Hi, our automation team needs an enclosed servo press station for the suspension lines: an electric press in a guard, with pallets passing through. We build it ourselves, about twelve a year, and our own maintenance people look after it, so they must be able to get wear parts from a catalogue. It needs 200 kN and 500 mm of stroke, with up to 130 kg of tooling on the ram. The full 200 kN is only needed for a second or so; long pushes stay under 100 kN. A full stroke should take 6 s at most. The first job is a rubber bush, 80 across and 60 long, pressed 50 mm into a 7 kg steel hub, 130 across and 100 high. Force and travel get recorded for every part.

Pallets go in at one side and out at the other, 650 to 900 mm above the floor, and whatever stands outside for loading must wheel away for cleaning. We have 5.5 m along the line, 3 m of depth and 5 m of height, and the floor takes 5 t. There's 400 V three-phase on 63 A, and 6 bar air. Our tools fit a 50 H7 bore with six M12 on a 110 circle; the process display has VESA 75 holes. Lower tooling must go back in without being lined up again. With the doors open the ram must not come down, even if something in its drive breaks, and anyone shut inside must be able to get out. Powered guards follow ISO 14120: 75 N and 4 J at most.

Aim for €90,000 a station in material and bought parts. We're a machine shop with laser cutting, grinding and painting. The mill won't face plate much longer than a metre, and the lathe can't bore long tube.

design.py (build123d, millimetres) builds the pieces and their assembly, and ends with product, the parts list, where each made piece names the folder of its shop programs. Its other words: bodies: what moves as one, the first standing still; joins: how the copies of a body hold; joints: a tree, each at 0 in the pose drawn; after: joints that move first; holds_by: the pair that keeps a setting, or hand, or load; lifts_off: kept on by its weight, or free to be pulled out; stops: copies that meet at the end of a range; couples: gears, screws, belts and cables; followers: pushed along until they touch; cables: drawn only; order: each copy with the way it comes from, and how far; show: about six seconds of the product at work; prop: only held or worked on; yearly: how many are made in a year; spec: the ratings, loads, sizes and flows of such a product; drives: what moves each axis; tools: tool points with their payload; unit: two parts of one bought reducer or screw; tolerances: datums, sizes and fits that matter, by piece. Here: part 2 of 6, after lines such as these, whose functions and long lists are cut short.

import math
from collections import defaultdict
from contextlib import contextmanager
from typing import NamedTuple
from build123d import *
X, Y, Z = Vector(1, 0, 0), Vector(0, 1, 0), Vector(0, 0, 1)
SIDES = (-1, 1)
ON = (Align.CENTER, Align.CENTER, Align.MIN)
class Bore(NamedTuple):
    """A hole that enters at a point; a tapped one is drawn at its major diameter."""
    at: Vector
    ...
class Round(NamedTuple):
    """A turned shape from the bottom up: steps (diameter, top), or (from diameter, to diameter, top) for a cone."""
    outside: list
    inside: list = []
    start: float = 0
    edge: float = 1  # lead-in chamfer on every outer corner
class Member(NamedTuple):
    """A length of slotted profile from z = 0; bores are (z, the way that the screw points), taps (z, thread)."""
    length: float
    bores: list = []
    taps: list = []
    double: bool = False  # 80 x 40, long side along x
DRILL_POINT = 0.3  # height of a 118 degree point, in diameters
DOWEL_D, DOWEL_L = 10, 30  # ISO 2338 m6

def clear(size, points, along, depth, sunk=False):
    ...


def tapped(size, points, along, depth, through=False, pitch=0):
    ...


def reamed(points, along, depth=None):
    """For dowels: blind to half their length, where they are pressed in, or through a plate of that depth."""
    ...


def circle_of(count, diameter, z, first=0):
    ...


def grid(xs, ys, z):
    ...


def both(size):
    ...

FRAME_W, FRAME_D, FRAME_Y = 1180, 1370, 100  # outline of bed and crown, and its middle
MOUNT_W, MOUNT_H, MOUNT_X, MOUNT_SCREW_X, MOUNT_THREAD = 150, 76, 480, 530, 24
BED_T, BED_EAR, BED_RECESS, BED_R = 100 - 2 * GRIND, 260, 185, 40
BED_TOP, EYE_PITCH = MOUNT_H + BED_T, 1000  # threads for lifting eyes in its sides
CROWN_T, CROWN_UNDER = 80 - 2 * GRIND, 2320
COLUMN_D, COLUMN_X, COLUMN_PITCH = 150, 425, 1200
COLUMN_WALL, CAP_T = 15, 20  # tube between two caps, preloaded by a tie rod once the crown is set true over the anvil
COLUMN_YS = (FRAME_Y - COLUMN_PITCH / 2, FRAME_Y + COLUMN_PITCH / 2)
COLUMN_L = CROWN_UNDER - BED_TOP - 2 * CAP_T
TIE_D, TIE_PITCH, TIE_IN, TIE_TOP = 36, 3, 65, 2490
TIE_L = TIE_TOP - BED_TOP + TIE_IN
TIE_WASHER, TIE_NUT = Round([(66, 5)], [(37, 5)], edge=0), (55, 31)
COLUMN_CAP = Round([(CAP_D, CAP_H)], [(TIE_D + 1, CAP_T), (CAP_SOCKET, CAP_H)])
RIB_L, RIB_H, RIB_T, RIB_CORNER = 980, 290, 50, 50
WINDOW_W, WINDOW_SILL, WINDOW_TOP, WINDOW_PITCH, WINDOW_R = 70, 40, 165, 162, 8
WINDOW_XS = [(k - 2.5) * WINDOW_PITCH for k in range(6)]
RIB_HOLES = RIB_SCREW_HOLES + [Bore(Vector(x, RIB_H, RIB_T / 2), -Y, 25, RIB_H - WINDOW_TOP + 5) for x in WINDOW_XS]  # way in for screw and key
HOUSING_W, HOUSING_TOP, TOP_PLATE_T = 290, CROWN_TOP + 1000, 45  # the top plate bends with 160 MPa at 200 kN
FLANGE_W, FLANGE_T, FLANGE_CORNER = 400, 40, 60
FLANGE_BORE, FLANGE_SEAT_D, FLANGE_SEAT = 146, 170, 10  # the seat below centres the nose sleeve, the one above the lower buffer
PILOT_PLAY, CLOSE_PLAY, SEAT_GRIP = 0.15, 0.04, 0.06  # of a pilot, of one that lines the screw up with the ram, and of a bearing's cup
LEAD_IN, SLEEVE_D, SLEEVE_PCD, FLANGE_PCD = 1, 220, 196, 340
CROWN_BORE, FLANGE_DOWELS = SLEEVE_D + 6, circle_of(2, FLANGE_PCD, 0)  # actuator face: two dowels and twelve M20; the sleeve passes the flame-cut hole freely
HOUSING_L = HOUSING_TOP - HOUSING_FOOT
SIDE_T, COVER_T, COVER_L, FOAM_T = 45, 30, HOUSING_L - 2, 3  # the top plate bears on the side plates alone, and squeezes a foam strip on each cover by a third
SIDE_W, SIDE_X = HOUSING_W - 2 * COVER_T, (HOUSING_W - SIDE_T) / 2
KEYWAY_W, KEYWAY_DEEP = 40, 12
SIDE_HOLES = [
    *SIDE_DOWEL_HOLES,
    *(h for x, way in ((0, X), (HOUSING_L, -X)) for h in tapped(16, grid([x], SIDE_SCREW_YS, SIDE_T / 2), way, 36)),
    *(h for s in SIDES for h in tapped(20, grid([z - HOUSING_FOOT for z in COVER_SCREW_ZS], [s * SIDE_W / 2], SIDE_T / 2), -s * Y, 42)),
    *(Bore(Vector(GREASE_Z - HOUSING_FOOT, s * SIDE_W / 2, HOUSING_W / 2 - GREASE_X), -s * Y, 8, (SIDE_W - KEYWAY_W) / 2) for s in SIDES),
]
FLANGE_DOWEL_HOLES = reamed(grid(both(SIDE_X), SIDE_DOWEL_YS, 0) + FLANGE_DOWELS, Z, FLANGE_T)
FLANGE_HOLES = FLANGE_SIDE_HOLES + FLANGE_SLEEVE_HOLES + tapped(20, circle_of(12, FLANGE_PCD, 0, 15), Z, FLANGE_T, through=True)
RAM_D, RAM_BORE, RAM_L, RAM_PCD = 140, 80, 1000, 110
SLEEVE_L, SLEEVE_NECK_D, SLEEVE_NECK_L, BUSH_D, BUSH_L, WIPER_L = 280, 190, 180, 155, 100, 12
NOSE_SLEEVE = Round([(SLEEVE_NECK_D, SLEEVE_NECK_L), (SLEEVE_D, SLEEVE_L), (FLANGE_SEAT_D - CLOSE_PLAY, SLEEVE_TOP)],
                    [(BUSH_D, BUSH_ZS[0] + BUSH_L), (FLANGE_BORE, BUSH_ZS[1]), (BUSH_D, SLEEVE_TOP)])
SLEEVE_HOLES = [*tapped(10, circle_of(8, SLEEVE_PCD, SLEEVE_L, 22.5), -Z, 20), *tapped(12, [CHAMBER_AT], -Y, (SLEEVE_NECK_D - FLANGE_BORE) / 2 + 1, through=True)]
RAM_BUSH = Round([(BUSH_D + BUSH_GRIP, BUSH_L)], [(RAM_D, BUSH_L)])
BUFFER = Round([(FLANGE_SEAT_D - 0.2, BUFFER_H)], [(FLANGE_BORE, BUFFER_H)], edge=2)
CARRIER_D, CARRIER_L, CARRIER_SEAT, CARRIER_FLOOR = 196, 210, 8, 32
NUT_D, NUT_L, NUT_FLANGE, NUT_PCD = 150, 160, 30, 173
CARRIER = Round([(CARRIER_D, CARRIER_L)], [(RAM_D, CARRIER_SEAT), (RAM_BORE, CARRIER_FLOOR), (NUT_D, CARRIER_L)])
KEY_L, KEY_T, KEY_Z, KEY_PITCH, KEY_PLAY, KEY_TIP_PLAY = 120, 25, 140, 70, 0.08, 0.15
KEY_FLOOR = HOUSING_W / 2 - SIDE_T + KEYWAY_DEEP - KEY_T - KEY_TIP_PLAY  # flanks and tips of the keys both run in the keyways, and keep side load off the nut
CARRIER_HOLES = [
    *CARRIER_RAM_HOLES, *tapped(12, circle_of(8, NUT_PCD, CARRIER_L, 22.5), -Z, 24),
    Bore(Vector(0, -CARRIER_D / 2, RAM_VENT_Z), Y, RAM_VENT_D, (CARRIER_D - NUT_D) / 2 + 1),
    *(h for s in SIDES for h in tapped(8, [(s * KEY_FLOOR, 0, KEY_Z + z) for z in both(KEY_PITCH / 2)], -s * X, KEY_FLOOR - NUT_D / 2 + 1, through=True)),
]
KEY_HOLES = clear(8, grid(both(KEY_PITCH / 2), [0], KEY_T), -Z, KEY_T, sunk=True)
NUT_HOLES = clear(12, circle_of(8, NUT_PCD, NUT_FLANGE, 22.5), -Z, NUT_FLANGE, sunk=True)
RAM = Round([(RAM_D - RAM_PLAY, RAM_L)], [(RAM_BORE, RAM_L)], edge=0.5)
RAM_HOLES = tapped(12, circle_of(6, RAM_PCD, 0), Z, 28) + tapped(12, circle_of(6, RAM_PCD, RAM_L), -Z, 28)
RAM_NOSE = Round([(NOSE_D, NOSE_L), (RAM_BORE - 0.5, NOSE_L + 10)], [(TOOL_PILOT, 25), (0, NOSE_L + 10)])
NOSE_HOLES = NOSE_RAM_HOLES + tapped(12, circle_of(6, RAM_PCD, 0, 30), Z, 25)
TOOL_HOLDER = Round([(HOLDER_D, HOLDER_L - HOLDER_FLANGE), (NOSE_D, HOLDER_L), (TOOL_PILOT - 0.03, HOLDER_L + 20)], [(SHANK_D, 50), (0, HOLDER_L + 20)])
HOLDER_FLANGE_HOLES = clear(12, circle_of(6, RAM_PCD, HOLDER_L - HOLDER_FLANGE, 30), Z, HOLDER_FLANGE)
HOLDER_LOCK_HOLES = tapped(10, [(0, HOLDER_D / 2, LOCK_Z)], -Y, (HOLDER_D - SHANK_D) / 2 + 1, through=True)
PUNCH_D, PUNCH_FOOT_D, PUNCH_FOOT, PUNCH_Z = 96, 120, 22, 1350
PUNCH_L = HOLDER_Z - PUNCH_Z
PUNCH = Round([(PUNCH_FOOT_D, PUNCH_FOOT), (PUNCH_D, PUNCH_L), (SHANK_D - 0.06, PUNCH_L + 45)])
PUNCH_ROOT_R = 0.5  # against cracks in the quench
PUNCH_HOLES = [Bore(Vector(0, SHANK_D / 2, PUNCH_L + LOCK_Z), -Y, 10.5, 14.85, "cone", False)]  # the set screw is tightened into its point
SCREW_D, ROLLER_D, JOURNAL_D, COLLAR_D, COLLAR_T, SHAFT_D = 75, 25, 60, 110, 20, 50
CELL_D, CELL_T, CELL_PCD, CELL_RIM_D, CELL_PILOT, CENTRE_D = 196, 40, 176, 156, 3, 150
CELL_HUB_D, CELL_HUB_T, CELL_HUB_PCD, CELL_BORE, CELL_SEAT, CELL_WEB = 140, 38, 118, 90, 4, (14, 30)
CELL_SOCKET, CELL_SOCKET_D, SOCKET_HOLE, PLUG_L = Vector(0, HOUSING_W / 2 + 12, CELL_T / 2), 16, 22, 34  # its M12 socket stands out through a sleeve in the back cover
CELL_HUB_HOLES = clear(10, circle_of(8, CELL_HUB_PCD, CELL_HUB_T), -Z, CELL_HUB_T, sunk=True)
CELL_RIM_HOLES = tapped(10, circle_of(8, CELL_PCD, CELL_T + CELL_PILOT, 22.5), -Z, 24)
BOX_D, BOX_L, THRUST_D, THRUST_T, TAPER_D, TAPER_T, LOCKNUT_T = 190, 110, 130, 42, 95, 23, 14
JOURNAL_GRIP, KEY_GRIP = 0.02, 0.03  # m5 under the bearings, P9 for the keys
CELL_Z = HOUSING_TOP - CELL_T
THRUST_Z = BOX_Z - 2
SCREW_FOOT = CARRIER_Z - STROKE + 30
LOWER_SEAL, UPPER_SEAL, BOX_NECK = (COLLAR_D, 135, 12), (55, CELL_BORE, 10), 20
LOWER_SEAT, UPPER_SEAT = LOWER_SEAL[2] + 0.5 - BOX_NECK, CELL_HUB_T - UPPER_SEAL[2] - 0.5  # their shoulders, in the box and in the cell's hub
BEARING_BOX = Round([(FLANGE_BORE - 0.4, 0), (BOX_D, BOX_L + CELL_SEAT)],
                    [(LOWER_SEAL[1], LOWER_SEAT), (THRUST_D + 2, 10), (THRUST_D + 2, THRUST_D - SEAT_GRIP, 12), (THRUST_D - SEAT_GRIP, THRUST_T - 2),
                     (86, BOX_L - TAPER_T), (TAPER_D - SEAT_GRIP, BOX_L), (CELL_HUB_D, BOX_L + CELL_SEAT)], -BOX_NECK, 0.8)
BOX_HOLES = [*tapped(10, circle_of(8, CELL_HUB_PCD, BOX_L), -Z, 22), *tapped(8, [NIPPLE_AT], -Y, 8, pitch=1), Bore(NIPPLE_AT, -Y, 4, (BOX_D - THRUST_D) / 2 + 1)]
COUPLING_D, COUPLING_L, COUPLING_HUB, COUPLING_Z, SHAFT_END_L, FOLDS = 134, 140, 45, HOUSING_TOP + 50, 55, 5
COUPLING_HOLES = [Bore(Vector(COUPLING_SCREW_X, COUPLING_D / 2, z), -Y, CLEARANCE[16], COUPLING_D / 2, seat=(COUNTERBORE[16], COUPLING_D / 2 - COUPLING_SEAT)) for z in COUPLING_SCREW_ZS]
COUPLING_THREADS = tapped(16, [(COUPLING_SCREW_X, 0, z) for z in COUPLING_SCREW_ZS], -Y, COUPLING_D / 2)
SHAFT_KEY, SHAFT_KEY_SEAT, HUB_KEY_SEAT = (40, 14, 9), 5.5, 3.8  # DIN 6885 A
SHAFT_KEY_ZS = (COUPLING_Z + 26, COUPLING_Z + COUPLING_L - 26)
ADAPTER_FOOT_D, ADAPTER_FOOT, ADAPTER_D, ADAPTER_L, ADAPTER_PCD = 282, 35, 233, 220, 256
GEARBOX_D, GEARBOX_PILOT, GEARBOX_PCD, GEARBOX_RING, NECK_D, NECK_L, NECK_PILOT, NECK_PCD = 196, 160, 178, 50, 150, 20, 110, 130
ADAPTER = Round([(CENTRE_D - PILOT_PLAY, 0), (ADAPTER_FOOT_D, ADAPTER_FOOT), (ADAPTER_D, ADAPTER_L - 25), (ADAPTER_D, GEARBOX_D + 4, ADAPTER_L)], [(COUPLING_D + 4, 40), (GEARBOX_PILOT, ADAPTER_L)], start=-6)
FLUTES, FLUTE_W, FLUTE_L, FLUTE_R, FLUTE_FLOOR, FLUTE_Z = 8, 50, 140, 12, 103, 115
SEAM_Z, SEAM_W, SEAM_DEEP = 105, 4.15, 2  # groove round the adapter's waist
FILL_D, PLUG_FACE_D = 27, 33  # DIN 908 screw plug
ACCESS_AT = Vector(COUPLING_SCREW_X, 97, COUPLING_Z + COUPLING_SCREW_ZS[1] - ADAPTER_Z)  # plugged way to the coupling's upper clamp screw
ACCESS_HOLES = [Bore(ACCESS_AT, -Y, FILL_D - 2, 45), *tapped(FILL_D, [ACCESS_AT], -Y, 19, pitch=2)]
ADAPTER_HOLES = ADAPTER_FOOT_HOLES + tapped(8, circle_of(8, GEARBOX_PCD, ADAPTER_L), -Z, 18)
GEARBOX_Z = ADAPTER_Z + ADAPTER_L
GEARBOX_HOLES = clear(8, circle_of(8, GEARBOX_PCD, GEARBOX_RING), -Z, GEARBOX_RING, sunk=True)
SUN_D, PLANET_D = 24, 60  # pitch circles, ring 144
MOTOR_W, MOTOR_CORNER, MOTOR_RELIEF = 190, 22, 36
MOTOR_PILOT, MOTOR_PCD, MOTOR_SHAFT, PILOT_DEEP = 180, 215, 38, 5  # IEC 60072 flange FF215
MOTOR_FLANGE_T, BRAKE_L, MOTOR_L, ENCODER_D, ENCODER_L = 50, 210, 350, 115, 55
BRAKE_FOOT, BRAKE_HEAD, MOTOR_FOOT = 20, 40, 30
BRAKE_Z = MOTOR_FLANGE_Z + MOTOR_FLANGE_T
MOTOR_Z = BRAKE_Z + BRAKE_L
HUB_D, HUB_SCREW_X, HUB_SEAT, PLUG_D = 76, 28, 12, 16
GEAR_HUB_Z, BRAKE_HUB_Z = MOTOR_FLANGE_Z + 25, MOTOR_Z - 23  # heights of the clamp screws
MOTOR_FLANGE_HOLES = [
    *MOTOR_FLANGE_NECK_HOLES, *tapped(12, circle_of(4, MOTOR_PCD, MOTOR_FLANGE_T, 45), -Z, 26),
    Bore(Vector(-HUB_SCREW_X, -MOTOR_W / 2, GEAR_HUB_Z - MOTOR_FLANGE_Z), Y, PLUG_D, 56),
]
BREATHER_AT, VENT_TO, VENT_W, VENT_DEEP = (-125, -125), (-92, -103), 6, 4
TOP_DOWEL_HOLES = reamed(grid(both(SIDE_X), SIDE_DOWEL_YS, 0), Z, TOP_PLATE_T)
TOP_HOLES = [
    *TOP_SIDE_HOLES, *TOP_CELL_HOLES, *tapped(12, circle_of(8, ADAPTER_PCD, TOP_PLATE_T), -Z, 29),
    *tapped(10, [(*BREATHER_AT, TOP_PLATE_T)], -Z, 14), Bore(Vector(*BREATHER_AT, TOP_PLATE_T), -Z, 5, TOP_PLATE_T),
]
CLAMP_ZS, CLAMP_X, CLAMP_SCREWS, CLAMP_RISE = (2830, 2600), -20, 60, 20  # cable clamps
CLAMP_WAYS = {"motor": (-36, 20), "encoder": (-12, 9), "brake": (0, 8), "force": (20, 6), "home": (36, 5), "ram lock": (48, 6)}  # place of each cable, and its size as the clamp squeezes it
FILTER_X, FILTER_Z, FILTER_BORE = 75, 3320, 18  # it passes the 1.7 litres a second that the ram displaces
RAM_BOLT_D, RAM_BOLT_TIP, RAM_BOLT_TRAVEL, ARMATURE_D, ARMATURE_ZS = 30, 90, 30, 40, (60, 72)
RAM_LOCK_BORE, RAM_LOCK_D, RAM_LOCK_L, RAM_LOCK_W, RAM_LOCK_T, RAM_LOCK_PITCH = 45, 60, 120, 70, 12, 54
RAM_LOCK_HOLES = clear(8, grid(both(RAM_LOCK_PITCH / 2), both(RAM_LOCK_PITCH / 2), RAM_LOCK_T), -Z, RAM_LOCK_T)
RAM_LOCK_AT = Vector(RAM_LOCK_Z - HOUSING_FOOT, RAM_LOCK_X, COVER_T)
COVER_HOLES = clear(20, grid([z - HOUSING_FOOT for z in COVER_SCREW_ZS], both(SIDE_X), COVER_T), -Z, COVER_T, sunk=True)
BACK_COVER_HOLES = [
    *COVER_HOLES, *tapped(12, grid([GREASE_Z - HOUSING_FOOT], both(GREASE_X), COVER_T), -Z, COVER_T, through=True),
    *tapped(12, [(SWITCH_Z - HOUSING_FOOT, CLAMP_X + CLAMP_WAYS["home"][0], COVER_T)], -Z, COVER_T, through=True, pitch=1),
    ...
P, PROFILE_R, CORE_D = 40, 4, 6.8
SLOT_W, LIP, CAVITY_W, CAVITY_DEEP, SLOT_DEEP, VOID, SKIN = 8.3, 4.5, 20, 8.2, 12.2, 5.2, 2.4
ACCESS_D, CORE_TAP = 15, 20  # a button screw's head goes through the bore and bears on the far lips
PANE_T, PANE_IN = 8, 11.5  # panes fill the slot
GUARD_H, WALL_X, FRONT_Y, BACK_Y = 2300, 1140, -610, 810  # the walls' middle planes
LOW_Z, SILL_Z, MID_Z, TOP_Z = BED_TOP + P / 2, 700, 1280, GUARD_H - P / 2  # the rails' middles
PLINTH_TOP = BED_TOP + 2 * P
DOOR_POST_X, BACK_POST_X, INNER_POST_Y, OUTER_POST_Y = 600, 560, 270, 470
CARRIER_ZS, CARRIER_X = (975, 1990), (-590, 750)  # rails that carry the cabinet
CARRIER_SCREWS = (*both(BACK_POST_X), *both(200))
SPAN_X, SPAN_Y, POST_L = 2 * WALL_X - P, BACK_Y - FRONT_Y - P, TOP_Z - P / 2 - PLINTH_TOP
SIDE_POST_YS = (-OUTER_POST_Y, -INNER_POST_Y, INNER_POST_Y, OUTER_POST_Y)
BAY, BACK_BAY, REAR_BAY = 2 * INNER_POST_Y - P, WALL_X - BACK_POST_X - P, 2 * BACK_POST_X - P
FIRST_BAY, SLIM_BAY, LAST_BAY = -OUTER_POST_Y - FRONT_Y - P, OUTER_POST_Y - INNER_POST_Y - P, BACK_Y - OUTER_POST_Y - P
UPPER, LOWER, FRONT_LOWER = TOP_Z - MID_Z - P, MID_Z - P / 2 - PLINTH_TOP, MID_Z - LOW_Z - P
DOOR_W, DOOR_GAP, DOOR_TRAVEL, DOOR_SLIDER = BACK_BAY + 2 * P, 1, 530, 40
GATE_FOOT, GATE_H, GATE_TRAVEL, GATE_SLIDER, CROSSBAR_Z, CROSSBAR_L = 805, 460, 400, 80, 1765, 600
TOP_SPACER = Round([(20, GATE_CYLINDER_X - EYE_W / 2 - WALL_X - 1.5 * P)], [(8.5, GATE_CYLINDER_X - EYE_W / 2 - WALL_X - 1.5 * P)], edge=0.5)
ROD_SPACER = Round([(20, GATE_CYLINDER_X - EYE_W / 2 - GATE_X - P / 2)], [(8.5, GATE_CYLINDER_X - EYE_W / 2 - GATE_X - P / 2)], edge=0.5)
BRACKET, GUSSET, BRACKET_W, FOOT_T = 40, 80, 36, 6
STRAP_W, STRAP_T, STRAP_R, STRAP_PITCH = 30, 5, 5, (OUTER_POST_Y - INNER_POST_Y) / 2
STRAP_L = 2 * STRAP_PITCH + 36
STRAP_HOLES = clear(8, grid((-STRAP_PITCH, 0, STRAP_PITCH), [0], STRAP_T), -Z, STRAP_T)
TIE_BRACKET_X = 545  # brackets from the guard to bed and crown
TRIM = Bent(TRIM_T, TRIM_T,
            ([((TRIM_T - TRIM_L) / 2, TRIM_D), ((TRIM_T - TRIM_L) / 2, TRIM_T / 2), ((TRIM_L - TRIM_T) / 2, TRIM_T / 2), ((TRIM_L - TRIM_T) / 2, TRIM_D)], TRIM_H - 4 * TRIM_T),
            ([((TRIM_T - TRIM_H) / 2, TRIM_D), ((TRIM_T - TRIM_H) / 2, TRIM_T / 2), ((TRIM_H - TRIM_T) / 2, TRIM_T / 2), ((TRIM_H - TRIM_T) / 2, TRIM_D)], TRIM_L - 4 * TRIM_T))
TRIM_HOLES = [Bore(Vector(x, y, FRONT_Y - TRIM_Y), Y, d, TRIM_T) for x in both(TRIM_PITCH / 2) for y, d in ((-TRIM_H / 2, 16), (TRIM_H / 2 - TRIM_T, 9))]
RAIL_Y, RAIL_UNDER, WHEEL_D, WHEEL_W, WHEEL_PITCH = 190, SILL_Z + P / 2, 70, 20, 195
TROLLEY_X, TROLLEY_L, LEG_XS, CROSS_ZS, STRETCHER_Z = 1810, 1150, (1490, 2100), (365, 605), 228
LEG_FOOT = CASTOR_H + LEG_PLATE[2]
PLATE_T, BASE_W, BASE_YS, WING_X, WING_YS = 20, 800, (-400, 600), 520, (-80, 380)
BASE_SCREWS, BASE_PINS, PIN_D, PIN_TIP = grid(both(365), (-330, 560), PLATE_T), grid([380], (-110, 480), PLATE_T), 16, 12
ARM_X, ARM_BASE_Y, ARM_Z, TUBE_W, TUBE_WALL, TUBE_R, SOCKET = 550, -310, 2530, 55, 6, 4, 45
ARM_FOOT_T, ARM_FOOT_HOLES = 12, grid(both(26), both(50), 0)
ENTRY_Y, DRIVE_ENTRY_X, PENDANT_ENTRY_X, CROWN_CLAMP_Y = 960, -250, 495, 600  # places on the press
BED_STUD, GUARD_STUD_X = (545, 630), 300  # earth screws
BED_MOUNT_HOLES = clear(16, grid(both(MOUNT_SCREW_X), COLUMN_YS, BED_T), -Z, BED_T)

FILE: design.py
BED_HOLES = [
    *BED_MOUNT_HOLES, *tapped(TIE_D, grid(both(COLUMN_X), COLUMN_YS, BED_T), -Z, BED_T, through=True, pitch=TIE_PITCH),
    *tapped(12, [(x, y, BED_T) for x, y, _ in BASE_SCREWS], -Z, 26), *(Bore(Vector(x, y, BED_T), -Z, PIN_TIP, PLATE_T + 5, "ream", False) for x, y, _ in BASE_PINS),
    *tapped(8, grid(both(TIE_BRACKET_X), [BACK_Y - P / 2 - BRACKET / 2], BED_T), -Z, 14), *tapped(8, [(*BED_STUD, BED_T)], -Z, 14),
    *(h for s in SIDES for h in tapped(16, grid([s * FRAME_W / 2], [FRAME_Y + y for y in both(EYE_PITCH / 2)], BED_T / 2), -s * X, 30)),
]
CROWN_FLANGE_HOLES = clear(20, circle_of(12, FLANGE_PCD, 0, 15), Z, CROWN_T)
CROWN_DOWEL_HOLES = reamed([(x, y, CROWN_T) for x, y, _ in FLANGE_DOWELS], -Z)
CROWN_HOLES = [
    *CROWN_FLANGE_HOLES, *CROWN_DOWEL_HOLES, *(Bore(Vector(p), -Z, TIE_D + 1, CROWN_T) for p in grid(both(COLUMN_X), COLUMN_YS, CROWN_T)),
    *tapped(16, grid(both(COLUMN_X), [FRAME_Y + y for y in WINDOW_XS], CROWN_T), -Z, 36),
    *tapped(8, [(ARM_X + x, ARM_BASE_Y + y, CROWN_T) for x, y, _ in ARM_FOOT_HOLES], -Z, 18),
    *tapped(8, grid(both(TIE_BRACKET_X), [FRONT_Y + (P + GUSSET) / 2, BACK_Y - (P + GUSSET) / 2], 0), Z, 14),
    *tapped(6, grid([DRIVE_ENTRY_X + x for x in both(CLAMP_SCREWS)], [CROWN_CLAMP_Y], CROWN_T), -Z, 14),
]


# ---------------------------------------------------------------- cutting list

def rail(length, bores=(), double=False):
    """A member whose cores are tapped M8 at both ends."""
    return Member(length, list(bores), [(0, 8), (length, 8)], double)


STILE_L = GUARD_H - BED_TOP
MEMBERS = {
    "Corner post": Member(GUARD_H, [(z, way) for z in (LOW_Z, LOW_Z + P, MID_Z, TOP_Z) for way in (X, Y)]),
    "Door post": Member(STILE_L - P, [(z - BED_TOP, X) for z in (LOW_Z, MID_Z)], [(STILE_L - P, 8)]),
    "Outer side post": rail(POST_L, [(MID_Z - PLINTH_TOP, X)]),
    "Inner side post": rail(POST_L, [(z - PLINTH_TOP, X) for z in (SILL_Z, MID_Z)]),
    "Back post": rail(POST_L, [(MID_Z - PLINTH_TOP, X), *((z - PLINTH_TOP, -X) for z in CARRIER_ZS)]),
    "Front top rail": rail(SPAN_X, [(SPAN_X / 2 + x, -X) for x in both(DOOR_POST_X)]),
    "Back top rail": rail(SPAN_X, [(SPAN_X / 2 + x, -X) for x in both(BACK_POST_X)]),
    "Back plinth": rail(SPAN_X, [(SPAN_X / 2 + x, X) for x in both(BACK_POST_X)], True),
    "Side top rail": rail(SPAN_Y, [(y - FRONT_Y - P / 2, -X) for y in SIDE_POST_YS]),
    "Side plinth": rail(SPAN_Y, [(y - FRONT_Y - P / 2, X) for y in SIDE_POST_YS], True),
    "Bay rail": rail(BAY), "Wide rail": rail(BACK_BAY), "Rear rail": rail(REAR_BAY),
    "First rail": rail(FIRST_BAY), "Slim rail": Member(SLIM_BAY), "Last rail": rail(LAST_BAY),
    "Cabinet rail": Member(CARRIER_X[1] - CARRIER_X[0], [(x - CARRIER_X[0], X) for x in CARRIER_SCREWS]),
    "Door stile": Member(STILE_L, [(z - BED_TOP, X) for z in (LOW_Z, MID_Z, TOP_Z)]),
    "Door rail": rail(BACK_BAY, [(z, X) for z in (DOOR_SLIDER, BACK_BAY - DOOR_SLIDER)]),
    "Door sill": Member(2 * DOOR_POST_X - P),  # behind the doors' foot rails; it carries their lower tracks
    "Gate stile": Member(GATE_H, [*((z, X) for z in (GATE_SLIDER, GATE_H - GATE_SLIDER)), *((z, Y) for z in (P / 2, GATE_H - P / 2))]),
    "Crossbar": Member(CROSSBAR_L, [(CROSSBAR_L / 2 + y, X) for y in both(INNER_POST_Y)]),
    "Inner rail": Member(2 * WALL_X + P, double=True), "Trolley rail": Member(TROLLEY_L, double=True),
    "Trolley leg": Member(RAIL_UNDER - LEG_FOOT, [], [(0, 10)]), "Trolley rung": Member(2 * RAIL_Y - P), "Trolley stretcher": Member(LEG_XS[1] - LEG_XS[0] - P),
}
PANES = {  # the openings that they close
    "Bay upper pane": (BAY, UPPER), "Bay lower pane": (BAY, FRONT_LOWER), "Wide upper pane": (BACK_BAY, UPPER), "Door lower pane": (BACK_BAY, FRONT_LOWER),
    "Back lower pane": (BACK_BAY, LOWER), "First upper pane": (FIRST_BAY, UPPER), "First lower pane": (FIRST_BAY, LOWER), "Slim upper pane": (SLIM_BAY, UPPER),
    "Slim lower pane": (SLIM_BAY, LOWER), "Last upper pane": (LAST_BAY, UPPER), "Last lower pane": (LAST_BAY, LOWER), "Sill pane": (BAY, SILL_Z - P / 2 - PLINTH_TOP),
    "Rear lower pane": (REAR_BAY, CARRIER_ZS[0] - P / 2 - PLINTH_TOP), "Rear middle pane": (REAR_BAY, CARRIER_ZS[1] - CARRIER_ZS[0] - P),
    "Rear upper pane": (REAR_BAY, TOP_Z - CARRIER_ZS[1] - P), "Gate pane": (BAY, GATE_H - 2 * P),
}


# ---------------------------------------------------------------- features, used inside a piece's builder

def facing(point, z, x=None):
    return Plane(origin=Vector(point), z_dir=z, x_dir=x).location


def drill(holes):
    patterns = defaultdict(list)
    for hole in holes:
        patterns[hole.d, hole.depth, hole.kind, hole.seat, hole.sink].append(facing(hole.at, hole.along))
    for (d, depth, kind, seat, sink), places in patterns.items():
        with Locations(*places):
            Cylinder(d / 2, depth, align=ON, mode=Mode.SUBTRACT)
            if seat[0]:
                Cylinder(seat[0] / 2, seat[1], align=ON, mode=Mode.SUBTRACT)
            if sink:
                Cone(sink / 2, 0, sink / 2, align=ON, mode=Mode.SUBTRACT)
            if kind == "cone":
                with Locations((0, 0, depth)):
                    Cone(d / 2, 0, DRILL_POINT * d, align=ON, mode=Mode.SUBTRACT)


def block(xs, ys, zs, mode=Mode.ADD):
    with Locations((sum(xs) / 2, sum(ys) / 2, sum(zs) / 2)):
        Box(xs[1] - xs[0], ys[1] - ys[0], zs[1] - zs[0], mode=mode)


def peg(d, length, point=(0, 0, 0), along=Z, mode=Mode.ADD):
    with Locations(facing(point, along)):
        Cylinder(d / 2, length, align=ON, mode=mode)


def contour(steps, start, edge, outward):
    """The points (radius, z) of one side of a turned shape, from the bottom up, with its outer corners chamfered."""
    points, z = [], start
    for *sizes, top in steps:
        points += [p for p in ((sizes[0] / 2, z), (sizes[-1] / 2, top)) if p not in points]
        z = top
    ends = [(points[0][0] - outward * 1000, start), *points, (points[-1][0] - outward * 1000, z)]
    line = []
    for before, here, after in zip(ends, ends[1:], ends[2:]):
        size = min(edge, math.dist(before, here) / 2.5, math.dist(after, here) / 2.5)
        if here[0] and size and before[1] == here[1] and after[0] == here[0] and outward * (here[0] - before[0]) > 0:
            line += [(here[0] - outward * size, here[1]), (here[0], here[1] + size)]
        elif here[0] and size and before[0] == here[0] and after[1] == here[1] and outward * (here[0] - after[0]) > 0:
            line += [(here[0], here[1] - size), (here[0] - outward * size, here[1])]
        else:
            line.append(here)
    return line


def sides_of(shape):
    inside = shape.inside or [(0, shape.outside[-1][-1])]
    return contour(shape.outside, shape.start, shape.edge, 1), contour(inside, shape.start, shape.edge, -1)


def half_section(points):
    with BuildSketch(Plane.XZ) as section:
        with BuildLine():
            Polyline(*points, close=True)
        make_face()
    return section.sketch


def turn(shape):
    outside, inside = sides_of(shape)
    revolve(half_section(outside + inside[::-1]), Axis.Z)


def root_edges(piece, *heights):
    """The smallest circle of a turned piece at each of these heights."""
    circles = piece.edges().filter_by(GeomType.CIRCLE)
    return [circles.filter_by_position(Axis.Z, z - 0.1, z + 0.1).sort_by(SortBy.RADIUS)[0] for z in heights]


def turned(shape, holes=()):
    with BuildPart() as piece:
        turn(shape)
        drill(holes)
    return piece.part


def flat(xs, ys, t, holes=(), corner=2):
    with BuildPart() as piece:
        block(xs, ys, (0, t))
        fillet(piece.edges().filter_by(Axis.Z), corner)
        drill(holes)
    return piece.part


def folded(sheet, holes):
    with BuildPart() as piece:
        for plane, strip in ((Plane.XZ, sheet.along_x), (Plane.YZ, sheet.along_y)):
            if strip:
                with BuildSketch(plane):
                    with BuildLine():
                        FilletPolyline(*strip[0], radius=sheet.radius + sheet.t / 2)
                    trace(line_width=sheet.t)
                extrude(amount=strip[1] / 2, both=True)
        drill(holes)
    return piece.part


def cut_square(width, corner, z=0):
    with BuildSketch(Plane.XY.offset(z)) as square:
        Rectangle(width, width)
        chamfer(square.vertices(), corner)
    return square.sketch


def hexagon(across, z=0):
    with BuildSketch(Plane.XY.offset(z)) as outline:
        RegularPolygon(across / 2, 6, major_radius=False)
    return outline.sketch


def lead_in(piece, diameter, z):
    """Chamfers the mouth of a bore at that height."""
    circles = piece.edges().filter_by(GeomType.CIRCLE).filter_by_position(Axis.Z, z - 0.1, z + 0.1)
    chamfer([e for e in circles if abs(2 * e.radius - diameter) < 0.01], LEAD_IN)


# ---------------------------------------------------------------- press frame

def make_bed():
    with BuildPart() as bed:
        with BuildSketch() as outline:
            with Locations((0, FRAME_Y)):
                Rectangle(FRAME_W, FRAME_D)
                with GridLocations(0, FRAME_D, 1, 2):
                    Rectangle(FRAME_W - 2 * BED_EAR, 2 * BED_RECESS, mode=Mode.SUBTRACT)
            fillet(outline.vertices().filter_by(lambda v: abs(v.X) < FRAME_W / 2 - 1), BED_R)
        extrude(amount=BED_T)
        drill(BED_HOLES)
    return bed.part


def make_crown():
    with BuildPart() as crown:
        with BuildSketch():
            with Locations((0, FRAME_Y)):
                Rectangle(FRAME_W, FRAME_D)
            Circle(CROWN_BORE / 2, mode=Mode.SUBTRACT)
        extrude(amount=CROWN_T)
        drill(CROWN_HOLES)
    return crown.part


def make_rib():
    with BuildPart() as rib:
        with BuildSketch() as outline:
            Rectangle(RIB_L, RIB_H, align=(Align.CENTER, Align.MIN))
            chamfer(outline.vertices().group_by(Axis.Y)[-1], RIB_CORNER)
            with Locations(*[(x, WINDOW_TOP - WINDOW_W / 2) for x in WINDOW_XS]):
                Circle(WINDOW_W / 2, mode=Mode.SUBTRACT)
                Rectangle(WINDOW_W, WINDOW_TOP - WINDOW_W / 2 - WINDOW_SILL, align=(Align.CENTER, Align.MAX), mode=Mode.SUBTRACT)
            fillet(outline.vertices().filter_by(lambda v: abs(v.Y - WINDOW_SILL) < 0.01), WINDOW_R)
        extrude(amount=RIB_T)
        drill(RIB_HOLES)
    return rib.part


def make_column():
    return turned(Round([(COLUMN_D, COLUMN_L)], [(COLUMN_D - 2 * COLUMN_WALL, COLUMN_L)], edge=0))


def make_column_cap():
    return turned(COLUMN_CAP)


def make_tie_rod():
    return turned(Round([(TIE_D, TIE_L)], edge=2))


def make_tie_washer():
    return turned(TIE_WASHER)


def make_tie_nut():
    with BuildPart() as nut:
        turn(Round([(TIE_NUT[0] * 1.16, TIE_NUT[1])], [(TIE_D, TIE_NUT[1])], edge=3))
        extrude(hexagon(TIE_NUT[0]), TIE_NUT[1], mode=Mode.INTERSECT)
    return nut.part


def make_wedge_mount():
    with BuildPart() as mount:
        Box(MOUNT_W, MOUNT_W, MOUNT_H, align=ON)
        fillet(mount.edges().filter_by(Axis.Z), 6)
        peg(40, 12, (MOUNT_W / 2, 0, 32), -X, Mode.SUBTRACT)
        with BuildSketch(Plane.YZ.offset(MOUNT_W / 2 - 12)):  # head of the levelling screw
            with Locations((0, 32)):
                RegularPolygon(12, 6, major_radius=False)
        extrude(amount=20)
        drill(tapped(16, [(MOUNT_SCREW_X - MOUNT_X, 0, MOUNT_H)], -Z, MOUNT_THREAD))
    return mount.part


# ---------------------------------------------------------------- actuator

def make_base_flange():
    with BuildPart() as flange:
        extrude(cut_square(FLANGE_W, FLANGE_CORNER), FLANGE_T)
        Hole(FLANGE_BORE / 2)
        for z, way in ((0, Z), (FLANGE_T, -Z)):
            peg(FLANGE_SEAT_D, FLANGE_SEAT, (0, 0, z), way, Mode.SUBTRACT)
            lead_in(flange, FLANGE_SEAT_D, z)
        drill(FLANGE_HOLES + FLANGE_DOWEL_HOLES)
    return flange.part


def make_side_plate():
    with BuildPart() as plate:
        block((0, HOUSING_L), both(SIDE_W / 2), (0, SIDE_T))
        block((0, HOUSING_L), both(KEYWAY_W / 2), (SIDE_T - KEYWAY_DEEP, SIDE_T), Mode.SUBTRACT)
        drill(SIDE_HOLES)
    return plate.part


def cover(holes):
    with BuildPart() as plate:
        block((0, COVER_L), both(HOUSING_W / 2), (0, COVER_T))
        drill(holes)
    return plate.part


def make_front_cover():
    return cover(COVER_HOLES)


def make_back_cover():
    with BuildPart() as plate:
        add(cover(BACK_COVER_HOLES))
        peg(RAM_LOCK_BORE, COVER_T, RAM_LOCK_AT, -Z, Mode.SUBTRACT)
        lead_in(plate, RAM_LOCK_BORE, COVER_T)
    return plate.part


def make_cover_seal():
    """Drawn at its free size."""
    with BuildPart() as strip:
        Box(HOUSING_W, COVER_T, FOAM_T, align=ON)
    return strip.part


def make_top_plate():
    with BuildPart() as plate:
        Box(HOUSING_W, HOUSING_W, TOP_PLATE_T, align=ON)
        Hole(CENTRE_D / 2)
        peg(CELL_D, CELL_PILOT, mode=Mode.SUBTRACT)
        lead_in(plate, CELL_D, 0)
        lead_in(plate, CENTRE_D, TOP_PLATE_T)
        with BuildSketch():  # air from above the ram passes to the breather
            SlotCenterPoint((Vector(BREATHER_AT) + Vector(VENT_TO)) / 2, VENT_TO, VENT_W)
        extrude(amount=VENT_DEEP, mode=Mode.SUBTRACT)
        drill(TOP_HOLES + TOP_DOWEL_HOLES)
    return plate.part


def make_nose_sleeve():
    return turned(NOSE_SLEEVE, SLEEVE_HOLES)


def make_ram_bush():
    return turned(RAM_BUSH)


def make_wiper():
    """Drawn at its free size."""
    with BuildPart() as wiper:
        revolve(half_section([(BUSH_D / 2 + 0.3, 0), (BUSH_D / 2 + 0.3, WIPER_L), (RAM_D / 2 + 2, WIPER_L), (RAM_D / 2 - 0.6, 0)]), Axis.Z)
    return wiper.part


def make_buffer():
    return turned(BUFFER)


def make_ram():
    return turned(RAM, RAM_HOLES)


def make_nut_carrier():
    with BuildPart() as carrier:
        turn(CARRIER)
        for s in SIDES:
            with BuildSketch(Plane((s * KEY_FLOOR, 0, KEY_Z), Z, s * X)):
                SlotOverall(KEY_L, KEYWAY_W)
            extrude(amount=KEY_T, mode=Mode.SUBTRACT)
        drill(CARRIER_HOLES)
    return carrier.part


def make_guide_key():
    with BuildPart() as key:
        with BuildSketch():
            SlotOverall(KEY_L - KEY_PLAY, KEYWAY_W - KEY_PLAY)
        extrude(amount=KEY_T)
        drill(KEY_HOLES)
    return key.part


def make_ram_nose():
    return turned(RAM_NOSE, NOSE_HOLES)


def make_tool_holder():
    return turned(TOOL_HOLDER, HOLDER_FLANGE_HOLES + HOLDER_LOCK_HOLES)


def make_punch():
    with BuildPart() as punch:
        turn(PUNCH)
        fillet(root_edges(punch, PUNCH_FOOT, PUNCH_L), PUNCH_ROOT_R)
        drill(PUNCH_HOLES)
    return punch.part


def key_seat(z):
    with BuildSketch(Plane((SHAFT_D / 2 - SHAFT_KEY_SEAT, 0, z), Z, X)) as seat:
        SlotOverall(SHAFT_KEY[0], SHAFT_KEY[1] - KEY_GRIP)
    return seat.sketch


def make_roller_screw():
    """Drawn at its height in the press."""
    with BuildPart() as screw:
        turn(Round([(SCREW_D, THRUST_Z - COLLAR_T), (COLLAR_D, THRUST_Z), (JOURNAL_D + JOURNAL_GRIP, CELL_Z), (JOURNAL_D, CELL_Z + 16),
                    (UPPER_SEAL[0], COUPLING_Z), (SHAFT_D - 0.02, COUPLING_Z + SHAFT_END_L)], start=SCREW_FOOT))
        extrude(key_seat(SHAFT_KEY_ZS[0]), SHAFT_KEY[2], mode=Mode.SUBTRACT)
    return screw.part


def make_roller_nut():
    race = SCREW_D + 2 * ROLLER_D + 0.1
    with BuildPart() as nut:
        turn(Round([(NUT_D - 0.04, 0), (CARRIER_D, NUT_FLANGE)], [(SCREW_D + 0.2, 12 - NUT_L), (race, NUT_FLANGE - 12), (SCREW_D + 0.2, NUT_FLANGE)], -NUT_L, 0.5))
        drill(NUT_HOLES)
        peg(6, 6, (0, CARRIER_D / 2 - 2, NUT_FLANGE / 2), Y)  # grease nipple
    return nut.part


def make_threaded_roller():
    length = NUT_L + NUT_FLANGE - 24
    return turned(Round([(10, 8), (ROLLER_D - 0.1, length - 8), (10, length)], edge=0))


def ring(points):
    with BuildPart() as piece:
        revolve(half_section(points), Axis.Z)
    return piece.part


def make_thrust_cone():
    return ring([(JOURNAL_D / 2, 0), (59, 0), (62, 14), (44, 32), (JOURNAL_D / 2, 27)])


def make_thrust_cup():
    return ring([(THRUST_D / 2, 14), (THRUST_D / 2, THRUST_T), (44.05, THRUST_T), (44.05, 32), (62.05, 14)])


def make_taper_cone():
    return ring([(JOURNAL_D / 2, 1), (41.2, 1), (45, 17.5), (42, TAPER_T), (JOURNAL_D / 2, TAPER_T)])


def make_taper_cup():
    return ring([(TAPER_D / 2, 0), (TAPER_D / 2, 17.5), (45.03, 17.5), (41, 0)])


def make_locknut():
    with BuildPart() as nut:
        turn(Round([(80, LOCKNUT_T)], [(JOURNAL_D, LOCKNUT_T)]))
        with PolarLocations(40, 4):
            Box(6, 7, LOCKNUT_T, align=ON, mode=Mode.SUBTRACT)
    return nut.part


def make_bearing_box():
    return turned(BEARING_BOX, BOX_HOLES)


def shaft_seal(shaft, outside, width):
    """DIN 3760 A, with its lip as it sits on the shaft."""
    case = [(0.93, 0), (1, 0.1), (1, 0.9), (0.93, 1), (0.76, 1), (0.72, 0.95), (0.72, 0.28)]
    lip = [(0.3, 0.28), (0.25, 0.42), (0.3, 0.56), (0.3, 0.76), (0.36, 0.8), (0.36, 0.88), (0.3, 0.95), (0.23, 0.95), (0, 0.72), (0.205, 0.28), (0.22, 0)]
    return ring([(shaft / 2 + a * size, b * width) for points, size in ((case, (outside - shaft) / 2), (lip, width)) for a, b in points])


def make_lower_seal():
    return shaft_seal(*LOWER_SEAL)


def make_upper_seal():
    return shaft_seal(*UPPER_SEAL)

def make_load_cell():
    bore, hub, rim, outside = CELL_BORE / 2 - 2, (CELL_HUB_D - CLOSE_PLAY) / 2, CELL_RIM_D / 2, (CELL_D - CLOSE_PLAY) / 2
    (under, over), foot, top = CELL_WEB, CELL_SEAT + 2, CELL_T + CELL_PILOT
    with BuildPart() as cell:
        revolve(half_section([(bore, 0), (hub, 0), (hub, under), (rim, under), (rim, foot), (outside, foot), (outside, top),
                              (rim, top), (rim, over), (hub, over), (hub, CELL_HUB_T), (bore, CELL_HUB_T)]), Axis.Z)
        for z in (0, top):
            chamfer(cell.edges().filter_by(GeomType.CIRCLE).filter_by_position(Axis.Z, z - 0.1, z + 0.1), 0.5)
        peg(CELL_BORE, CELL_HUB_T - UPPER_SEAT, (0, 0, UPPER_SEAT), mode=Mode.SUBTRACT)
        lead_in(cell, CELL_BORE, CELL_HUB_T)
        peg(CELL_SOCKET_D, CELL_SOCKET.Y - CELL_D / 2 + 8, CELL_SOCKET, -Y)
        drill(CELL_HUB_HOLES + CELL_RIM_HOLES + tapped(12, [CELL_SOCKET], -Y, 9))
    return cell.part


def make_socket_sleeve():
    """Drawn at its free size."""
    return turned(Round([(SOCKET_HOLE + 0.6, 0), (28, 2)], [(CELL_SOCKET_D - 0.4, 2)], -12, 0.8))


def make_force_plug():
    return turned(Round([(12, 0), (15, 12), (13, PLUG_L - 10), (13, 8, PLUG_L)], start=-8, edge=0.5))


def make_coupling():
    """The bellows' thin plies are drawn as one wall."""
    upper, pitch = COUPLING_L - COUPLING_HUB, (COUPLING_L - 2 * COUPLING_HUB) / FOLDS
    with BuildPart() as coupling:
        for z in (0, upper):
            turn(Round([(COUPLING_D, z + COUPLING_HUB)], [(SHAFT_D, z + COUPLING_HUB)], z))
        block((0, SHAFT_D / 2 + HUB_KEY_SEAT), both(SHAFT_KEY[1] / 2), (0, COUPLING_L), Mode.SUBTRACT)
        block((-COUPLING_D, 0), both(1), (0, COUPLING_L), Mode.SUBTRACT)
        folds = [(COUPLING_D / 2 - (4 if k % 2 else 14), COUPLING_HUB + k * pitch / 2) for k in range(2 * FOLDS + 1)]
        revolve(half_section([*folds, *((r - 2, z) for r, z in folds[::-1])]), Axis.Z)
        drill(COUPLING_HOLES + COUPLING_THREADS)
    return coupling.part


def make_dowel():
    return turned(Round([(DOWEL_D, DOWEL_L)]))


def make_shaft_key():
    with BuildPart() as key:
        with BuildSketch():
            SlotOverall(*SHAFT_KEY[:2])
        extrude(amount=SHAFT_KEY[2])
    return key.part


def make_adapter():
    with BuildPart() as adapter:
        turn(ADAPTER)
        with BuildSketch(Plane.XZ):
            with Locations((ADAPTER_D / 2, SEAM_Z)):
                Rectangle(2 * SEAM_DEEP, SEAM_W)
        revolve(axis=Axis.Z, mode=Mode.SUBTRACT)
        for x, y, z in circle_of(FLUTES, 2 * FLUTE_FLOOR, FLUTE_Z):
            with BuildSketch(Plane((x, y, z), Z, (x, y, 0))):
                RectangleRounded(FLUTE_L, FLUTE_W, FLUTE_R)
            extrude(amount=ADAPTER_D / 2 - FLUTE_FLOOR, mode=Mode.SUBTRACT)
        peg(PLUG_FACE_D, ADAPTER_D / 2, ACCESS_AT, Y, Mode.SUBTRACT)
        drill(ADAPTER_HOLES + ACCESS_HOLES)
    return adapter.part


def make_gearbox_housing():
    neck = GEARBOX_RING + NECK_L
    with BuildPart() as housing:
        turn(Round([(GEARBOX_PILOT - 0.04, 0), (GEARBOX_D, GEARBOX_RING), (NECK_D, neck), (NECK_PILOT - 0.04, neck + 5)],
                   [(70.1, -15), (SUN_D + 2 * PLANET_D, GEARBOX_RING - 3), (60.1, neck + 5)], -65))
        drill(GEARBOX_HOLES + tapped(8, circle_of(4, NECK_PCD, neck, 45), -Z, 17))
    return housing.part


def make_planet_carrier():
    shoulder = COUPLING_Z + COUPLING_L + 2
    with BuildPart() as carrier:
        turn(Round([(SHAFT_D - 0.02, shoulder), (70, GEARBOX_Z - 14.9), (130, GEARBOX_Z + 3)], start=shoulder - SHAFT_END_L))
        for point in circle_of(3, SUN_D + PLANET_D, GEARBOX_Z + 3):
            peg(20, 42, point)
        extrude(key_seat(SHAFT_KEY_ZS[1]), SHAFT_KEY[2], mode=Mode.SUBTRACT)
    return carrier.part


def make_planet():
    return turned(Round([(PLANET_D - 0.2, 38)], [(20.05, 38)]))


def hub_hole(side, z):
    return Bore(Vector(side * HUB_SCREW_X, -HUB_D / 2, z), Y, 9, HUB_D / 2, seat=(14, HUB_D / 2 - HUB_SEAT))


def slit_hub(side, z):
    """Slit and screw of a clamp hub."""
    block(sorted((0, side * HUB_D)), both(1), (z - 16, z + 20), Mode.SUBTRACT)
    drill([hub_hole(side, z), *tapped(8, [(side * HUB_SCREW_X, 0, z)], Y, HUB_D / 2)])


def make_sun_shaft():
    with BuildPart() as shaft:
        turn(Round([(SUN_D - 0.2, GEARBOX_Z + 45), (60, GEAR_HUB_Z - 16), (HUB_D, GEAR_HUB_Z + 18)], [(0, GEAR_HUB_Z - 40), (MOTOR_SHAFT, GEAR_HUB_Z + 18)], GEARBOX_Z + 3.1))
        slit_hub(-1, GEAR_HUB_Z)
    return shaft.part


def make_motor_flange():
    with BuildPart() as flange:
        extrude(cut_square(MOTOR_W, MOTOR_CORNER), MOTOR_FLANGE_T)
        with Locations((0, 0, MOTOR_FLANGE_T)):
            CounterBoreHole(NECK_PILOT / 2, MOTOR_PILOT / 2, PILOT_DEEP)
        chamfer(flange.edges().filter_by(GeomType.CIRCLE).group_by(Axis.Z)[0] + flange.edges().filter_by(GeomType.CIRCLE).group_by(Axis.Z)[-1], 1)
        drill(MOTOR_FLANGE_HOLES)
    return flange.part


def motor_body(z):
    """The square body, relieved at its corners for the flange screws."""
    with BuildSketch(Plane.XY.offset(z)) as outline:
        Rectangle(MOTOR_W - 2, MOTOR_W - 2)
        chamfer(outline.vertices(), MOTOR_RELIEF)
        with PolarLocations(MOTOR_PCD / 2 + 6, 4, 45):
            Circle(19, mode=Mode.SUBTRACT)
    return outline.sketch


def flange_holes(t):
    return clear(12, circle_of(4, MOTOR_PCD, t, 45), -Z, t)


def make_brake_housing():
    front = -MOTOR_W / 2
    with BuildPart() as housing:
        peg(MOTOR_PILOT - 0.04, PILOT_DEEP - 1, along=-Z)
        extrude(cut_square(MOTOR_W, MOTOR_CORNER), BRAKE_FOOT)
        extrude(motor_body(BRAKE_FOOT), BRAKE_L - BRAKE_FOOT - BRAKE_HEAD)
        extrude(cut_square(MOTOR_W, MOTOR_CORNER, BRAKE_L - BRAKE_HEAD), BRAKE_HEAD)
        for z in (42, 112):  # terminal boxes of the coil and of its release switch
            block((-32, 42), (front - 30, front + 2), (z, z + 54))
        peg(18, 22, (CLAMP_X + CLAMP_WAYS["brake"][0], -front - 2, 100), Y)  # socket
        for d, z0, z1 in ((MOTOR_SHAFT + 0.1, -PILOT_DEEP, 65), (150, 65, 145), (HUB_D + 10, 145, BRAKE_L), (MOTOR_PILOT, BRAKE_L - PILOT_DEEP, BRAKE_L)):
            peg(d, z1 - z0, (0, 0, z0), mode=Mode.SUBTRACT)
        drill(flange_holes(BRAKE_FOOT) + tapped(12, circle_of(4, MOTOR_PCD, BRAKE_L, 45), -Z, 26))
        peg(PLUG_D, 70, (HUB_SCREW_X, front, BRAKE_HUB_Z - BRAKE_Z), Y, Mode.SUBTRACT)
    return housing.part


def make_brake_coil():
    return turned(Round([(150, 145)], [(90, 145)], 95, 0))


def make_brake_armature():
    return turned(Round([(149.8, 95)], [(60, 95)], 80.3, 0))


def make_brake_shaft():
    with BuildPart() as shaft:
        turn(Round([(MOTOR_SHAFT, BRAKE_Z + 65.1), (140, BRAKE_Z + 80), (MOTOR_SHAFT, BRAKE_HUB_Z - 38), (60, BRAKE_HUB_Z - 16), (HUB_D, BRAKE_HUB_Z + 16)],
                   [(0, BRAKE_HUB_Z - 30), (MOTOR_SHAFT, BRAKE_HUB_Z + 16)], GEAR_HUB_Z - 38))
        slit_hub(1, BRAKE_HUB_Z)
    return shaft.part


def make_motor_housing():
    back = MOTOR_W / 2 - 2
    with BuildPart() as housing:
        peg(MOTOR_PILOT - 0.04, PILOT_DEEP - 1, along=-Z)
        extrude(cut_square(MOTOR_W, MOTOR_CORNER), MOTOR_FOOT)
        extrude(motor_body(MOTOR_FOOT), MOTOR_L - MOTOR_FOOT)
        peg(44, 40, (CLAMP_X + CLAMP_WAYS["motor"][0] + 20, back, 270), Y)  # power socket
        for d, z0, z1 in ((44, -PILOT_DEEP, 10), (80, 10, 50), (165, 50, 305), (80, 305, 333), (24, 333, MOTOR_L)):
            peg(d, z1 - z0, (0, 0, z0), mode=Mode.SUBTRACT)
        drill(flange_holes(MOTOR_FOOT))
    return housing.part


def make_motor_stator():
    return turned(Round([(150, 70), (165, 285), (150, 300)], [(120, 70), (111, 285), (120, 300)], 55, 0))


def make_motor_rotor():
    return turned(Round([(MOTOR_SHAFT, 0), (39.95, 28), (50, 70), (110, 285), (50, 315), (39.95, 333), (15, MOTOR_L + 30)], start=BRAKE_HUB_Z - 28 - MOTOR_Z))


def make_motor_bearing():
    return turned(Round([(80, 18)], [(40, 18)]))


def make_encoder():
    return turned(Round([(58, MOTOR_L + 36)], [(15.1, MOTOR_L + 31), (0, MOTOR_L + 36)], MOTOR_L))


def make_encoder_cap():
    with BuildPart() as cap:
        turn(Round([(ENCODER_D, MOTOR_L + ENCODER_L)], [(ENCODER_D - 8, MOTOR_L + ENCODER_L - 5), (0, MOTOR_L + ENCODER_L)], MOTOR_L, 0))
        fillet(cap.edges().sort_by(Axis.Z)[-1], 5)
        peg(20, 26, (0, ENCODER_D / 2 - 3, MOTOR_L + 25), Y)  # socket
    return cap.part


def make_key_plug():
    return turned(Round([(PLUG_D + 1.8, 0), (24, 2.5)], start=-8, edge=0.8))


def make_breather():
    return turned(Round([(10, 0), (16, 10), (10, 42), (12, 58)], [(5, 40), (0, 58)], -10))


def make_vent_filter():
    with BuildPart() as vent:
        turn(Round([(FILL_D, 0), (30, 10), (45, 50)], [(FILTER_BORE, 44), (0, 50)], -16))
        extrude(hexagon(32), 8)
        peg(FILTER_BORE, 8, mode=Mode.SUBTRACT)
    return vent.part


def make_ram_lock():
    """From the back cover's outer face; the bolt's armature runs from end to end of its chamber."""
    with BuildPart() as lock:
        with BuildSketch():
            RectangleRounded(RAM_LOCK_W, RAM_LOCK_W, 6)
            Circle(RAM_LOCK_BORE / 2, mode=Mode.SUBTRACT)
        extrude(amount=RAM_LOCK_T)
        turn(Round([(RAM_LOCK_BORE - PILOT_PLAY, 0), (RAM_LOCK_D, RAM_LOCK_L)],
                   [(RAM_BOLT_D + 0.1, ARMATURE_ZS[0] - RAM_BOLT_TRAVEL), (ARMATURE_D, ARMATURE_ZS[1]), (0, RAM_LOCK_L)], -COVER_T - 15))
        drill(RAM_LOCK_HOLES)
    return lock.part


def make_ram_bolt():
    return turned(Round([(RAM_BOLT_D, ARMATURE_ZS[0]), (ARMATURE_D - 0.2, ARMATURE_ZS[1])], start=RAM_BOLT_TIP - HOUSING_W / 2))


def make_lubricator():
    return turned(Round([(12, 0), (18, 8), (40, 60)], [(5, 8), (0, 60)], -12, 1.5))


def make_grease_plug():
    with BuildPart() as plug:
        turn(Round([(FILL_D, 0), (PLUG_FACE_D - 1, 4)], start=-16))
        extrude(hexagon(12, 4), -9, mode=Mode.SUBTRACT)
    return plug.part


GREASE_NIPPLE_D = 8  # thread, major diameter
GREASE_NIPPLE_DEEP = 5.5  # length of the thread
GREASE_NIPPLE_AF = 9  # hexagon, across flats
GREASE_NIPPLE_BODY = 3  # height of the hexagon
GREASE_NIPPLE_ANGLE = 0  # the head's lean from the thread's axis
GREASE_NIPPLE_Z = 3  # height at which the head's axis leaves the thread's
GREASE_NIPPLE_OUT = 0  # along the head's axis to its foot
GREASE_NIPPLE_HEAD = 6.5  # diameter of the head's bead, which the coupler grips


def make_grease_nipple_nipple():
    lean = math.radians(GREASE_NIPPLE_ANGLE)
    along = (math.sin(lean), 0, math.cos(lean))
    with BuildPart() as nipple:
        Cylinder(GREASE_NIPPLE_D / 2, GREASE_NIPPLE_DEEP, align=(Align.CENTER, Align.CENTER, Align.MAX))
        chamfer(nipple.edges().group_by(Axis.Z)[0], 0.6)
        with BuildSketch():
            RegularPolygon(GREASE_NIPPLE_AF / 2, 6, major_radius=False, rotation=30)  # a flat faces +x
        extrude(amount=GREASE_NIPPLE_BODY)
        with BuildSketch(Plane(origin=(0, 0, GREASE_NIPPLE_Z), x_dir=(along[2], 0, -along[0]), z_dir=(0, -1, 0))):  # half the head
            f = GREASE_NIPPLE_OUT
            Polygon((0, 0), (3, 0), (3, f), (2.45, f + 1.4), (2.45, f + 2.8), (GREASE_NIPPLE_HEAD / 2, f + 3.8), (GREASE_NIPPLE_HEAD / 2, f + 4.9), (1.6, f + 7.5), (0, f + 7.5), align=None)
        revolve(axis=Axis((0, 0, GREASE_NIPPLE_Z), along))
        with Locations(Plane(origin=(0, 0, GREASE_NIPPLE_Z), x_dir=(along[2], 0, -along[0]), z_dir=along).offset(GREASE_NIPPLE_OUT + 7.5)):
            Cylinder(1, 1, mode=Mode.SUBTRACT)
            with Locations((0, 0, -0.9)):
                Sphere(0.9)  # the ball that closes it
        with Locations((0, 0, -GREASE_NIPPLE_DEEP)):
            Cylinder(1.25, GREASE_NIPPLE_DEEP + GREASE_NIPPLE_Z, align=(Align.CENTER, Align.CENTER, Align.MIN), mode=Mode.SUBTRACT)
    return nipple.part


def make_home_switch():
    with BuildPart() as switch:
        turn(Round([(12, 8), (10, 22)], start=-COVER_T - 15, edge=0.5))
        extrude(hexagon(17), 4)
    return switch.part


CLAMP_HOLES = clear(6, grid(both(CLAMP_SCREWS), [0], 2 * CLAMP_RISE), -Z, 2 * CLAMP_RISE)


def make_cable_clamp():
    """One of two like halves."""
    with BuildPart() as clamp:
        Box(2 * CLAMP_SCREWS + 20, 30, CLAMP_RISE, align=ON)
        for x, d in CLAMP_WAYS.values():
            peg(d, 30, (x, -15, CLAMP_RISE), Y, Mode.SUBTRACT)
        drill(CLAMP_HOLES)
    return clamp.part


# ---------------------------------------------------------------- slotted profile and panes

def cores(member):
    return both(P / 2) if member.double else (0,)


def profile_section(member):
    half = P if member.double else P / 2
    floor = CAVITY_W / 2 - (SLOT_DEEP - CAVITY_DEEP)
    flank = [(SLOT_W / 2, 0), (SLOT_W / 2, -LIP), (CAVITY_W / 2, -LIP), (CAVITY_W / 2, -CAVITY_DEEP), (floor, -SLOT_DEEP)]
    faces = [Location((x, s * P / 2), 90 - 90 * s) for x in cores(member) for s in SIDES] + [Location((s * half, 0), -90 * s) for s in SIDES]
    with BuildSketch() as section:
        RectangleRounded(2 * half, P, PROFILE_R)
        with Locations(*faces):
            Polygon(*[(-x, y) for x, y in flank], *flank[::-1], align=None, mode=Mode.SUBTRACT)
        with GridLocations(2 * (half - SKIN) - VOID, P - 2 * SKIN - VOID, 2, 2):
            Rectangle(VOID, VOID, mode=Mode.SUBTRACT)
        with Locations(*[(x, 0) for x in cores(member)]):
            Circle(CORE_D / 2, mode=Mode.SUBTRACT)
        if member.double:  # the hollow between the cores
            quarter = [(P / 2 - SLOT_DEEP + 4.4, 6), (P / 2 - CAVITY_W / 2 - SKIN, 10.6), (P / 2 - CAVITY_W / 2 - SKIN, P / 2 - SKIN)]
            right = [(x, -y) for x, y in quarter[::-1]] + quarter
            Polygon(*right, *[(-x, -y) for x, y in right], align=None, mode=Mode.SUBTRACT)
    return section.sketch


def member_holes(member):
    half = P if member.double else P / 2
    holes = [Bore(Z * z - way * half, way, ACCESS_D, 2 * half - 8, "cone", False) for z, way in member.bores]
    for z, size in member.taps:
        holes += tapped(size, grid(cores(member), [0], z), -Z if z else Z, CORE_TAP * size / 8)
    return holes


def profile(name):
    member = MEMBERS[name]
    with BuildPart() as bar:
        extrude(profile_section(member), member.length)
        drill(member_holes(member))
    return bar.part


def pane(name):
    with BuildPart() as sheet:
        Box(*(size + 2 * PANE_IN for size in PANES[name]), PANE_T)
    return sheet.part


def make_corner_post():
    return profile("Corner post")


def make_door_post():
    return profile("Door post")


def make_outer_side_post():
    return profile("Outer side post")


def make_inner_side_post():
    return profile("Inner side post")


def make_back_post():
    return profile("Back post")


def make_front_top_rail():
    return profile("Front top rail")


def make_back_top_rail():
    return profile("Back top rail")


def make_back_plinth():
    return profile("Back plinth")


def make_side_top_rail():
    return profile("Side top rail")


def make_side_plinth():
    return profile("Side plinth")


def make_bay_rail():
    return profile("Bay rail")


def make_wide_rail():
    return profile("Wide rail")


def make_rear_rail():
    return profile("Rear rail")


def make_first_rail():
    return profile("First rail")


def make_slim_rail():
    return profile("Slim rail")


def make_last_rail():
    return profile("Last rail")


def make_cabinet_rail():
    return profile("Cabinet rail")


def make_door_stile():
    return profile("Door stile")


def make_door_rail():
    return profile("Door rail")


def make_door_sill():
    return profile("Door sill")


def make_gate_stile():
    return profile("Gate stile")


def make_crossbar():
    return profile("Crossbar")


def make_inner_rail():
    return profile("Inner rail")


def make_trolley_rail():
    return profile("Trolley rail")


def make_trolley_leg():
    return profile("Trolley leg")


def make_trolley_rung():
    return profile("Trolley rung")


def make_trolley_stretcher():
    return profile("Trolley stretcher")


def make_bay_upper_pane():
    return pane("Bay upper pane")


def make_bay_lower_pane():
    return pane("Bay lower pane")


def make_wide_upper_pane():
    return pane("Wide upper pane")


def make_door_lower_pane():
    return pane("Door lower pane")


def make_back_lower_pane():
    return pane("Back lower pane")


def make_first_upper_pane():
    return pane("First upper pane")


def make_first_lower_pane():
    return pane("First lower pane")


def make_slim_upper_pane():
    return pane("Slim upper pane")


def make_slim_lower_pane():
    return pane("Slim lower pane")


def make_last_upper_pane():
    return pane("Last upper pane")


def make_last_lower_pane():
    return pane("Last lower pane")


def make_sill_pane():
    return pane("Sill pane")


def make_rear_lower_pane():
    return pane("Rear lower pane")


def make_rear_middle_pane():
    return pane("Rear middle pane")


def make_rear_upper_pane():
    return pane("Rear upper pane")


def make_gate_pane():
    return pane("Gate pane")


# ---------------------------------------------------------------- fittings of the guard

def make_strap():
    return flat(both(STRAP_L / 2), both(STRAP_W / 2), STRAP_T, STRAP_HOLES, STRAP_R)


def make_roof_trim():
    return folded(TRIM, TRIM_HOLES)


def make_top_spacer():
    return turned(TOP_SPACER)


def make_rod_spacer():
    return turned(ROD_SPACER)


def make_slot_nut(size):
    """For slot 8: its shoulders bear on the lips at z = 0, and the slot runs along x."""
    half = [(3.9, 1.2), (3.9, 0), (6.75, 0), (6.75, -4), (4.35, -6.4)]
    with BuildPart() as nut:
        with BuildSketch(Plane.YZ):
            Polygon(*[(-y, z) for y, z in half], *half[::-1], align=None)
        extrude(amount=10, both=True)
        Hole(size / 2)
    return nut.part


def angle_holes(leg):
    return clear(8, [(leg / 2, 0, FOOT_T)], -Z, FOOT_T) + clear(8, [(FOOT_T, 0, leg / 2)], -X, FOOT_T)
